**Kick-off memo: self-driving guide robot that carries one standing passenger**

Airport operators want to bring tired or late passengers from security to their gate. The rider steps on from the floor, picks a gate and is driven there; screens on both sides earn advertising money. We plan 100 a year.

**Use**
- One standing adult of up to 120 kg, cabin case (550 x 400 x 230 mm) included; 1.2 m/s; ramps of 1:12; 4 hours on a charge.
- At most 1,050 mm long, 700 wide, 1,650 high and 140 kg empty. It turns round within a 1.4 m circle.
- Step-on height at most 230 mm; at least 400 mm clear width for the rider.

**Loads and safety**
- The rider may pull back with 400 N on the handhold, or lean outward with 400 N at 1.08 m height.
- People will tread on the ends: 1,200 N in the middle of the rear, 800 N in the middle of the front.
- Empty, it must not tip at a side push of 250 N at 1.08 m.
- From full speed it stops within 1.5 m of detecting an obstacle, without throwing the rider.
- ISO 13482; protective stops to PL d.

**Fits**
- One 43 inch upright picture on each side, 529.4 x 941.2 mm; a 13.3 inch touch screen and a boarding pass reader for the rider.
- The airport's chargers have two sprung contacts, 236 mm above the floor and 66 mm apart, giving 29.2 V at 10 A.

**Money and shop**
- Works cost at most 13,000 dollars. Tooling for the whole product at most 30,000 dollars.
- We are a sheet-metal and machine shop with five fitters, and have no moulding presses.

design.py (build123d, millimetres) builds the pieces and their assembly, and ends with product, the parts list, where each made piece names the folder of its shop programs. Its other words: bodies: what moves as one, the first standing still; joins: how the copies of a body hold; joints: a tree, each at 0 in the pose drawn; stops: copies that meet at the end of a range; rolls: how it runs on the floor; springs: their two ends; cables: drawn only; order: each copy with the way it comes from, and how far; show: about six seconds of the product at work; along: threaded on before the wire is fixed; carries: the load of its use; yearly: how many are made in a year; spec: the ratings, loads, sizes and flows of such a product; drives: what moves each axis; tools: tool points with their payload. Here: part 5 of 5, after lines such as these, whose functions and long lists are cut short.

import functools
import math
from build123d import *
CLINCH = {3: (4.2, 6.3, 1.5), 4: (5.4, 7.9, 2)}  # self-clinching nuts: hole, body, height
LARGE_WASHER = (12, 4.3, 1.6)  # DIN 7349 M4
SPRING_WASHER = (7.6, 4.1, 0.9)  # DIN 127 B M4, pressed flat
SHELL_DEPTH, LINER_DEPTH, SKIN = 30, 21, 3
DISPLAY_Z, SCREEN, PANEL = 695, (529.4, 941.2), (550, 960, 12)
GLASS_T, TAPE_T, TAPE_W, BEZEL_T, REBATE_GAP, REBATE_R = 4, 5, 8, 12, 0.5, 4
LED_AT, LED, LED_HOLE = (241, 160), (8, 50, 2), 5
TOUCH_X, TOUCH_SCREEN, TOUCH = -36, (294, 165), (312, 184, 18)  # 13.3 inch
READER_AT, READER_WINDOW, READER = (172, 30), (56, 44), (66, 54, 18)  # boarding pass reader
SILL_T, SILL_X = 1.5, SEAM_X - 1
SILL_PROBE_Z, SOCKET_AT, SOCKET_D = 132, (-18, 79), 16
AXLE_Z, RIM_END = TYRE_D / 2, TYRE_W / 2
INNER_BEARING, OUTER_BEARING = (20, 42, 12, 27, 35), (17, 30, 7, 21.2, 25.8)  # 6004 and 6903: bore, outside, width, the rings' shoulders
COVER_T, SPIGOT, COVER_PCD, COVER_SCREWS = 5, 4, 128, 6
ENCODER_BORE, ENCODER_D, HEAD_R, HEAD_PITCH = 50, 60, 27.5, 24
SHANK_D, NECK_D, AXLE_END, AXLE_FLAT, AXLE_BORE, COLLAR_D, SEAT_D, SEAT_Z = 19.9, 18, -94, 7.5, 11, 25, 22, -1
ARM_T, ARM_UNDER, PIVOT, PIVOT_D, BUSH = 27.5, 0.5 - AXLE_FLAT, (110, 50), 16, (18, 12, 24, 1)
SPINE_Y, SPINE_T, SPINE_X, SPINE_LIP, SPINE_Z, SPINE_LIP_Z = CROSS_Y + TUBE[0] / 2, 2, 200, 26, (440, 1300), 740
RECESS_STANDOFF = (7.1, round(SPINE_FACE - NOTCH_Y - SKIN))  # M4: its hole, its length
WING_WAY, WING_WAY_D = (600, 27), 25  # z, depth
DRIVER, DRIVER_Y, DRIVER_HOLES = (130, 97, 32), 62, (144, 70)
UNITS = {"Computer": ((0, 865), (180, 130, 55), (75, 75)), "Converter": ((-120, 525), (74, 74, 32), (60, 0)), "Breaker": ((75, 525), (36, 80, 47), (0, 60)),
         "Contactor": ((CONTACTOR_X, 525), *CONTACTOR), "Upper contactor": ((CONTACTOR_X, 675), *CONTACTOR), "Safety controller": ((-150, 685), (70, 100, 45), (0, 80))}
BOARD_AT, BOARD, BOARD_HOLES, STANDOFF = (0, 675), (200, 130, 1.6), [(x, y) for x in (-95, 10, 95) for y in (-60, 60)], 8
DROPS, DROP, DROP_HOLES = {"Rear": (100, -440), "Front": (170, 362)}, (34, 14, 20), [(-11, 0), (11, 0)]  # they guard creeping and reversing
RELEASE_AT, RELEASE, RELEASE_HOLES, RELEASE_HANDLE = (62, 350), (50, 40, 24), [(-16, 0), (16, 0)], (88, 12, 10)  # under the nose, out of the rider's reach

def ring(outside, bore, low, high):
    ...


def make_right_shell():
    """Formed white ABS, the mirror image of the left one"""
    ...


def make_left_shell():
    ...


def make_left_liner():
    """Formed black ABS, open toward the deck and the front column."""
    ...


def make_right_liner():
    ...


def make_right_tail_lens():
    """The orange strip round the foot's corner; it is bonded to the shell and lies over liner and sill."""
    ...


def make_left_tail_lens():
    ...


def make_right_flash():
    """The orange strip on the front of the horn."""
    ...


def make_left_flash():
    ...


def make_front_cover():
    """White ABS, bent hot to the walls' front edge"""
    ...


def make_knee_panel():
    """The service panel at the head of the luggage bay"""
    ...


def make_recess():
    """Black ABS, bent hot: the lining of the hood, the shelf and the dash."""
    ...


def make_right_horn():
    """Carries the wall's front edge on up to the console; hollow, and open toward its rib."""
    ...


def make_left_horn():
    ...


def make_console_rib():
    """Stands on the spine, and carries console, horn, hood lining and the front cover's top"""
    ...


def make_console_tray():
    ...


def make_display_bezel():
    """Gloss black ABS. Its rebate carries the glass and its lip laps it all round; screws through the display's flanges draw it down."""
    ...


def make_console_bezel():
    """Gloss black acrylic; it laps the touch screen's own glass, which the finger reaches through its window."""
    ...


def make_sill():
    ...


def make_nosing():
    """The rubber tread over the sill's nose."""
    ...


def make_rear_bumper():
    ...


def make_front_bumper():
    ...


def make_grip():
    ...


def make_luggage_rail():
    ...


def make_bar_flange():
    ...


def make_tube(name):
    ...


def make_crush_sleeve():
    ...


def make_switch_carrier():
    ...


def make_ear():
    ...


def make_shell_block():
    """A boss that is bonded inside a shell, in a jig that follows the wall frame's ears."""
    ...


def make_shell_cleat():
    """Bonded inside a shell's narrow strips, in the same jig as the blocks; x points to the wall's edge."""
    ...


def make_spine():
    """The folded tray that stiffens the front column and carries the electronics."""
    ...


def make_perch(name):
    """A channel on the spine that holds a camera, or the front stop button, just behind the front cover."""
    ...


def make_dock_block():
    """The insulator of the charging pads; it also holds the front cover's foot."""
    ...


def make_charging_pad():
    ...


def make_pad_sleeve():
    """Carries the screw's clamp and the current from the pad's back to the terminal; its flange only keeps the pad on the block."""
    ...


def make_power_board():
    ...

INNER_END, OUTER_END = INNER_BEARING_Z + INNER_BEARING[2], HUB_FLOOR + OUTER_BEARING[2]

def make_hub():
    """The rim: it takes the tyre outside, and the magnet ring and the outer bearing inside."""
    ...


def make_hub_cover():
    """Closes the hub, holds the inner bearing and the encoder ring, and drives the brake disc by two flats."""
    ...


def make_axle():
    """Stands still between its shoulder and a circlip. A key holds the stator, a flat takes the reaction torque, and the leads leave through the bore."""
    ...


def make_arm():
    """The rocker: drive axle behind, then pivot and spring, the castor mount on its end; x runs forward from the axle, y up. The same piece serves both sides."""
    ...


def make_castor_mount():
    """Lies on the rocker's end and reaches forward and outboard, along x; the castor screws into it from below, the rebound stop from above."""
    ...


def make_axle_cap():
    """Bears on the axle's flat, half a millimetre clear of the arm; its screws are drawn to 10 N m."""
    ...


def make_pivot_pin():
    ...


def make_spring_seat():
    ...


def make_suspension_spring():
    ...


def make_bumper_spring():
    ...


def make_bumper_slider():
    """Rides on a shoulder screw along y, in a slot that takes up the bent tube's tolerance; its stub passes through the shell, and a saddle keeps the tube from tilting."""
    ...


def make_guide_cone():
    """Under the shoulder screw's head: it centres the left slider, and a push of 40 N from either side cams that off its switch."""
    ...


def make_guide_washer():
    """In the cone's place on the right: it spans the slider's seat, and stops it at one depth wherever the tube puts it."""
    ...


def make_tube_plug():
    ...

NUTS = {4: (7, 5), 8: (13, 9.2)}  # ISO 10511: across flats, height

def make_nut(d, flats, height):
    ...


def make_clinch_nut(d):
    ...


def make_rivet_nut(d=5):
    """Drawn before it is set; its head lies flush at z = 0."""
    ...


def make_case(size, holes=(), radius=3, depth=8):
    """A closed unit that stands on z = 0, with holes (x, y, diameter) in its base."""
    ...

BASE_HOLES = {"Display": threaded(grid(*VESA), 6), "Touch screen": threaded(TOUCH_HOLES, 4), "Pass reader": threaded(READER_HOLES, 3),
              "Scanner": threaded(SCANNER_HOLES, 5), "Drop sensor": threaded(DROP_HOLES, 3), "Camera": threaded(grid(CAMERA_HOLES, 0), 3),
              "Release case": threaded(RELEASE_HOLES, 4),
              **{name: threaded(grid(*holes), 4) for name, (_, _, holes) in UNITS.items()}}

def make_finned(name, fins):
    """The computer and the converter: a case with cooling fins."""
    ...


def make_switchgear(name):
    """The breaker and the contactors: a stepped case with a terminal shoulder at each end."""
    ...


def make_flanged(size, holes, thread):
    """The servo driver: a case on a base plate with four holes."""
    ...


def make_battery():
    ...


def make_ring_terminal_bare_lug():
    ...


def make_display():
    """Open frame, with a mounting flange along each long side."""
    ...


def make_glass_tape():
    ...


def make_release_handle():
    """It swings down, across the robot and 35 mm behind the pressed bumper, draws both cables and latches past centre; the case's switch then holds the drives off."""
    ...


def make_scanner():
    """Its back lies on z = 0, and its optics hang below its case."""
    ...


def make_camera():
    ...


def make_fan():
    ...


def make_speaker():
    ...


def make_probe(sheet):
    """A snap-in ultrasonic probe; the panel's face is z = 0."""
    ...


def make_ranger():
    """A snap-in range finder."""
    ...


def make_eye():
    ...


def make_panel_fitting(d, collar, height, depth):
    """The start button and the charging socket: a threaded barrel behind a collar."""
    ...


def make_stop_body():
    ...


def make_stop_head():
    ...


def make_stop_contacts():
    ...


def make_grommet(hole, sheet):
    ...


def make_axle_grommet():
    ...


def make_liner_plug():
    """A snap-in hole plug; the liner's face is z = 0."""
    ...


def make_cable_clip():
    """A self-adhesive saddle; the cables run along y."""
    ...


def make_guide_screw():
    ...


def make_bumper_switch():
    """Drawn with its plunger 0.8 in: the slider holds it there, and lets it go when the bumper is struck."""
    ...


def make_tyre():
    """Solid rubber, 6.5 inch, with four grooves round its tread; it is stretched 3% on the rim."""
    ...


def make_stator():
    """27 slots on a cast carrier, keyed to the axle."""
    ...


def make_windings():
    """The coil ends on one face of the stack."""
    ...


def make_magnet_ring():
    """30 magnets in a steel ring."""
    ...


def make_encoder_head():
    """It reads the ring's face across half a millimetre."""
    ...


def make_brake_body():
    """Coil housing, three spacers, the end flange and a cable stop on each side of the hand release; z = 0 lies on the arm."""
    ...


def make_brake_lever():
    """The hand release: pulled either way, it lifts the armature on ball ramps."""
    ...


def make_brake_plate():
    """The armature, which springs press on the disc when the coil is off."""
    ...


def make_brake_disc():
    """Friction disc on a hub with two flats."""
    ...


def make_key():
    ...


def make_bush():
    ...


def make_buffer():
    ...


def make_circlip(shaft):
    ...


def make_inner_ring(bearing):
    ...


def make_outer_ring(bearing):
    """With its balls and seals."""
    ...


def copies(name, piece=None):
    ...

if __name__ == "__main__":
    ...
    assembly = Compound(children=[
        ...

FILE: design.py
        *copies("Axle", make_axle()),  # Axle
        *copies("Axle circlip", make_circlip(NECK_D)),  # Axle circlip
        *copies("Stator", make_stator()),  # Stator
        *copies("Encoder head", make_encoder_head()),  # Encoder head
        *copies("Hub", make_hub()),  # Hub
        *copies("Hub cover", make_hub_cover()),  # Hub cover
        *copies("Magnet ring", make_magnet_ring()),  # Magnet ring
        *copies("Encoder ring", ring(ENCODER_D, ENCODER_BORE, SPIGOT - RIM_END, INNER_END)),  # Encoder ring
        *copies("Tyre", make_tyre()),  # Tyre
        *copies("Key", make_key()),  # Key
        *copies("Axle grommet", make_axle_grommet()),  # Axle grommet
        *copies("Windings", make_windings()),  # Windings
        *copies("Encoder screw"),  # Encoder screw
        *copies("Main bearing inner", make_inner_ring(INNER_BEARING)),  # Main bearing inner
        *copies("Main bearing outer", make_outer_ring(INNER_BEARING)),  # Main bearing outer
        *copies("End bearing inner", make_inner_ring(OUTER_BEARING)),  # End bearing inner
        *copies("End bearing outer", make_outer_ring(OUTER_BEARING)),  # End bearing outer
        *copies("Hub screw"),  # Hub screw
        *copies("Brake body", make_brake_body()),  # Brake body
        *copies("Brake plate", make_brake_plate()),  # Brake plate
        *copies("Brake disc", make_brake_disc()),  # Brake disc
        *copies("Brake lever", make_brake_lever()),  # Brake lever
        *copies("Brake screw"),  # Brake screw
        *copies("Arm", make_arm()),  # Arm
        *copies("Castor mount", make_castor_mount()),  # Castor mount
        *copies("Mount screw"),  # Mount screw
        *copies("Bush", make_bush()),  # Bush
        *copies("Axle cap", make_axle_cap()),  # Axle cap
        *copies("Cap screw"),  # Cap screw
        *copies("Buffer", make_buffer()),  # Buffer
        *copies("Lower spring seat", make_spring_seat()),  # Lower spring seat
        *copies("Upper spring seat", make_spring_seat()),  # Upper spring seat
        *copies("Suspension spring", make_suspension_spring()),  # Suspension spring
        *copies("Pivot pin", make_pivot_pin()),  # Pivot pin
        *copies("Keeper screw"),  # Keeper screw
        *copies("Circlip", make_circlip(PIVOT_D)),  # Circlip
        *copies("Rear post", make_tube("Rear post")),  # Rear post
        *copies("Front post", make_tube("Front post")),  # Front post
        *copies("Top rail", make_tube("Top rail")),  # Top rail
        *copies("Bottom rail", make_tube("Bottom rail")),  # Bottom rail
        *copies("Lower mount", make_tube("Lower mount")),  # Lower mount
        *copies("Upper mount", make_tube("Upper mount")),  # Upper mount
        *copies("Wing tube", make_tube("Wing tube")),  # Wing tube
        *copies("Ear", make_ear()),  # Ear
        *copies("Post bolt"),  # Post bolt
        *copies("Post sleeve", make_crush_sleeve()),  # Post sleeve
        *copies("Cross sleeve", make_crush_sleeve()),  # Cross sleeve
        *copies("Wall nut", make_rivet_nut()),  # Wall nut
        *copies("Spine nut", make_rivet_nut()),  # Spine nut
        *copies("Knee nut", make_rivet_nut()),  # Knee nut
        *copies("Cross tube", make_tube("Cross tube")),  # Cross tube
        *copies("Cross bolt"),  # Cross bolt
        *copies("Cross nut", make_nut(8, *NUTS[8])),  # Cross nut
        *copies("Spine", make_spine()),  # Spine
        *copies("Spine screw"),  # Spine screw
        *copies("Spine grommet", make_grommet(WING_WAY_D, SPINE_T)),  # Spine grommet
        *copies("Cover nut", make_clinch_nut(4)),  # Cover nut
        *copies("Battery", make_battery()),  # Battery
        *copies("Battery screw"),  # Battery screw
        *copies("Battery nut", make_rivet_nut()),  # Battery nut
        *copies("Servo driver", make_flanged(DRIVER, DRIVER_HOLES, 4)),  # Servo driver
        *copies("Driver screw"),  # Driver screw
        *copies("Driver nut", make_clinch_nut(4)),  # Driver nut
        *copies("Computer", make_finned("Computer", 16)),  # Computer
        *copies("Converter", make_finned("Converter", 7)),  # Converter
        *copies("Breaker", make_switchgear("Breaker")),  # Breaker
        *copies("Contactor", make_switchgear("Contactor")),  # Contactor
        *copies("Upper contactor", make_switchgear("Upper contactor")),  # Upper contactor
        *copies("Safety controller", make_case(UNITS["Safety controller"][1], BASE_HOLES["Safety controller"])),  # Safety controller
        *copies("Unit screw"),  # Unit screw
        *copies("Standoff", ring(CLINCH[3][0], 3, 0, STANDOFF)),  # Standoff
        *copies("Power board", make_power_board()),  # Power board
        *copies("Board screw"),  # Board screw
        *copies("Fan", make_fan()),  # Fan
        *copies("Fan screw"),  # Fan screw
        *copies("Speaker", make_speaker()),  # Speaker
        *copies("Speaker screw"),  # Speaker screw
        *copies("Speaker nut", make_clinch_nut(3)),  # Speaker nut
        *copies("Lower camera bracket", make_perch("Lower camera bracket")),  # Lower camera bracket
        *copies("Upper camera bracket", make_perch("Upper camera bracket")),  # Upper camera bracket
        *copies("Stop bracket", make_perch("Stop bracket")),  # Stop bracket
        *copies("Bracket nut", make_clinch_nut(4)),  # Bracket nut
        *copies("Camera", make_camera()),  # Camera
        *copies("Camera screw"),  # Camera screw
        *copies("Deck clip", make_cable_clip()),  # Deck clip
        *copies("Belly clip", make_cable_clip()),  # Belly clip
        *copies("Scanner", make_scanner()),  # Scanner
        *copies("Scanner screw"),  # Scanner screw
        *copies("Drop sensor", make_case(DROP, BASE_HOLES["Drop sensor"])),  # Drop sensor
        *copies("Sensor screw"),  # Sensor screw
        *copies("Release case", make_case(RELEASE, BASE_HOLES["Release case"])),  # Release case
        *copies("Release handle", make_release_handle()),  # Release handle
        *copies("Release screw"),  # Release screw
        *copies("Dock block", make_dock_block()),  # Dock block
        *copies("Dock screw"),  # Dock screw
        *copies("Charging pad", make_charging_pad()),  # Charging pad
        *copies("Pad screw"),  # Pad screw
        *copies("Pad sleeve", make_pad_sleeve()),  # Pad sleeve
        *copies("Pad terminal", make_ring_terminal_bare_lug()),  # Pad terminal
        *copies("Pad washer", ring(*SPRING_WASHER[:2], 0, SPRING_WASHER[2])),  # Pad washer
        *copies("Pad nut", make_nut(4, *NUTS[4])),  # Pad nut
        *copies("Display", make_display()),  # Display
        *copies("Display screw"),  # Display screw
        *copies("Display bezel", make_display_bezel()),  # Display bezel
        *copies("Display glass", make_case((*PANEL[:2], GLASS_T))),  # Display glass
        *copies("Glass tape", make_glass_tape()),  # Glass tape
        *copies("Bezel screw"),  # Bezel screw
        *copies("Left shell", make_left_shell()),  # Left shell
        *copies("Left liner", make_left_liner()),  # Left liner
        *copies("Left tail lens", make_left_tail_lens()),  # Left tail lens
        *copies("Left flash", make_left_flash()),  # Left flash
        *copies("Right shell", make_right_shell()),  # Right shell
        *copies("Right liner", make_right_liner()),  # Right liner
        *copies("Right tail lens", make_right_tail_lens()),  # Right tail lens
        *copies("Right flash", make_right_flash()),  # Right flash
        *copies("Shell block", make_shell_block()),  # Shell block
        *copies("Shell cleat", make_shell_cleat()),  # Shell cleat
        *copies("Cleat screw"),  # Cleat screw
        *copies("Shell screw"),  # Shell screw
        *copies("Shell washer", ring(*LARGE_WASHER[:2], 0, LARGE_WASHER[2])),  # Shell washer
        *copies("Liner screw"),  # Liner screw
        *copies("Liner plug", make_liner_plug()),  # Liner plug
        *copies("Probe", make_probe(SKIN)),  # Probe
        *copies("Range finder", make_ranger()),  # Range finder
        *copies("Wing eye", make_eye()),  # Wing eye
        *copies("Tail lamp", make_case(LED, radius=1)),  # Tail lamp
        *copies("Sill", make_sill()),  # Sill
        *copies("Nosing", make_nosing()),  # Nosing
        *copies("Sill probe", make_probe(SILL_T)),  # Sill probe
        *copies("Socket", make_panel_fitting(SOCKET_D, 20, 3, 18)),  # Socket
        *copies("Socket nut", make_nut(SOCKET_D, 19, 3)),  # Socket nut
        *copies("Sill screw"),  # Sill screw
        *copies("Front cover", make_front_cover()),  # Front cover
        *copies("Cover screw"),  # Cover screw
        *copies("Cover tapping screw"),  # Cover tapping screw
        *copies("Knee panel", make_knee_panel()),  # Knee panel
        *copies("Knee screw"),  # Knee screw
        *copies("Recess", make_recess()),  # Recess
        *copies("Dash screw"),  # Dash screw
        *copies("Hood screw"),  # Hood screw
        *copies("Recess screw"),  # Recess screw
        *copies("Recess standoff", ring(RECESS_STANDOFF[0], 4, 0, RECESS_STANDOFF[1])),  # Recess standoff
        *copies("Stop body", make_stop_body()),  # Stop body
        *copies("Stop head", make_stop_head()),  # Stop head
        *copies("Stop contacts", make_stop_contacts()),  # Stop contacts
        *copies("Stop nut", ring(29, 22, 0, 6)),  # Stop nut
        *copies("Start button", make_panel_fitting(19, 22, 2, 30)),  # Start button
        *copies("Start nut", make_nut(19, 22, 3)),  # Start nut
        *copies("Grip", make_grip()),  # Grip
        *copies("Luggage rail", make_luggage_rail()),  # Luggage rail
        *copies("Bar flange", make_bar_flange()),  # Bar flange
        *copies("Flange screw"),  # Flange screw
        *copies("Console rib", make_console_rib()),  # Console rib
        *copies("Rib screw"),  # Rib screw
        *copies("Left horn", make_left_horn()),  # Left horn
        *copies("Right horn", make_right_horn()),  # Right horn
        *copies("Horn screw"),  # Horn screw
        *copies("Console tray", make_console_tray()),  # Console tray
        *copies("Tray screw"),  # Tray screw
        *copies("Touch screen", make_case(TOUCH, BASE_HOLES["Touch screen"])),  # Touch screen
        *copies("Pass reader", make_case(READER, BASE_HOLES["Pass reader"])),  # Pass reader
        *copies("Touch screw"),  # Touch screw
        *copies("Reader screw"),  # Reader screw
        *copies("Console bezel", make_console_bezel()),  # Console bezel
        *copies("Rear bumper", make_rear_bumper()),  # Rear bumper
        *copies("Front bumper", make_front_bumper()),  # Front bumper
        *copies("Bumper slider", make_bumper_slider()),  # Bumper slider
        *copies("Switch carrier", make_switch_carrier()),  # Switch carrier
        *copies("Carrier screw"),  # Carrier screw
        *copies("Guide screw", make_guide_screw()),  # Guide screw
        *copies("Guide cone", make_guide_cone()),  # Guide cone
        *copies("Guide washer", make_guide_washer()),  # Guide washer
        *copies("Bumper spring", make_bumper_spring()),  # Bumper spring
        *copies("Bumper switch", make_bumper_switch()),  # Bumper switch
        *copies("Switch screw"),  # Switch screw
        *copies("Bumper screw"),  # Bumper screw
        *copies("Tube plug", make_tube_plug()),  # Tube plug
    ])
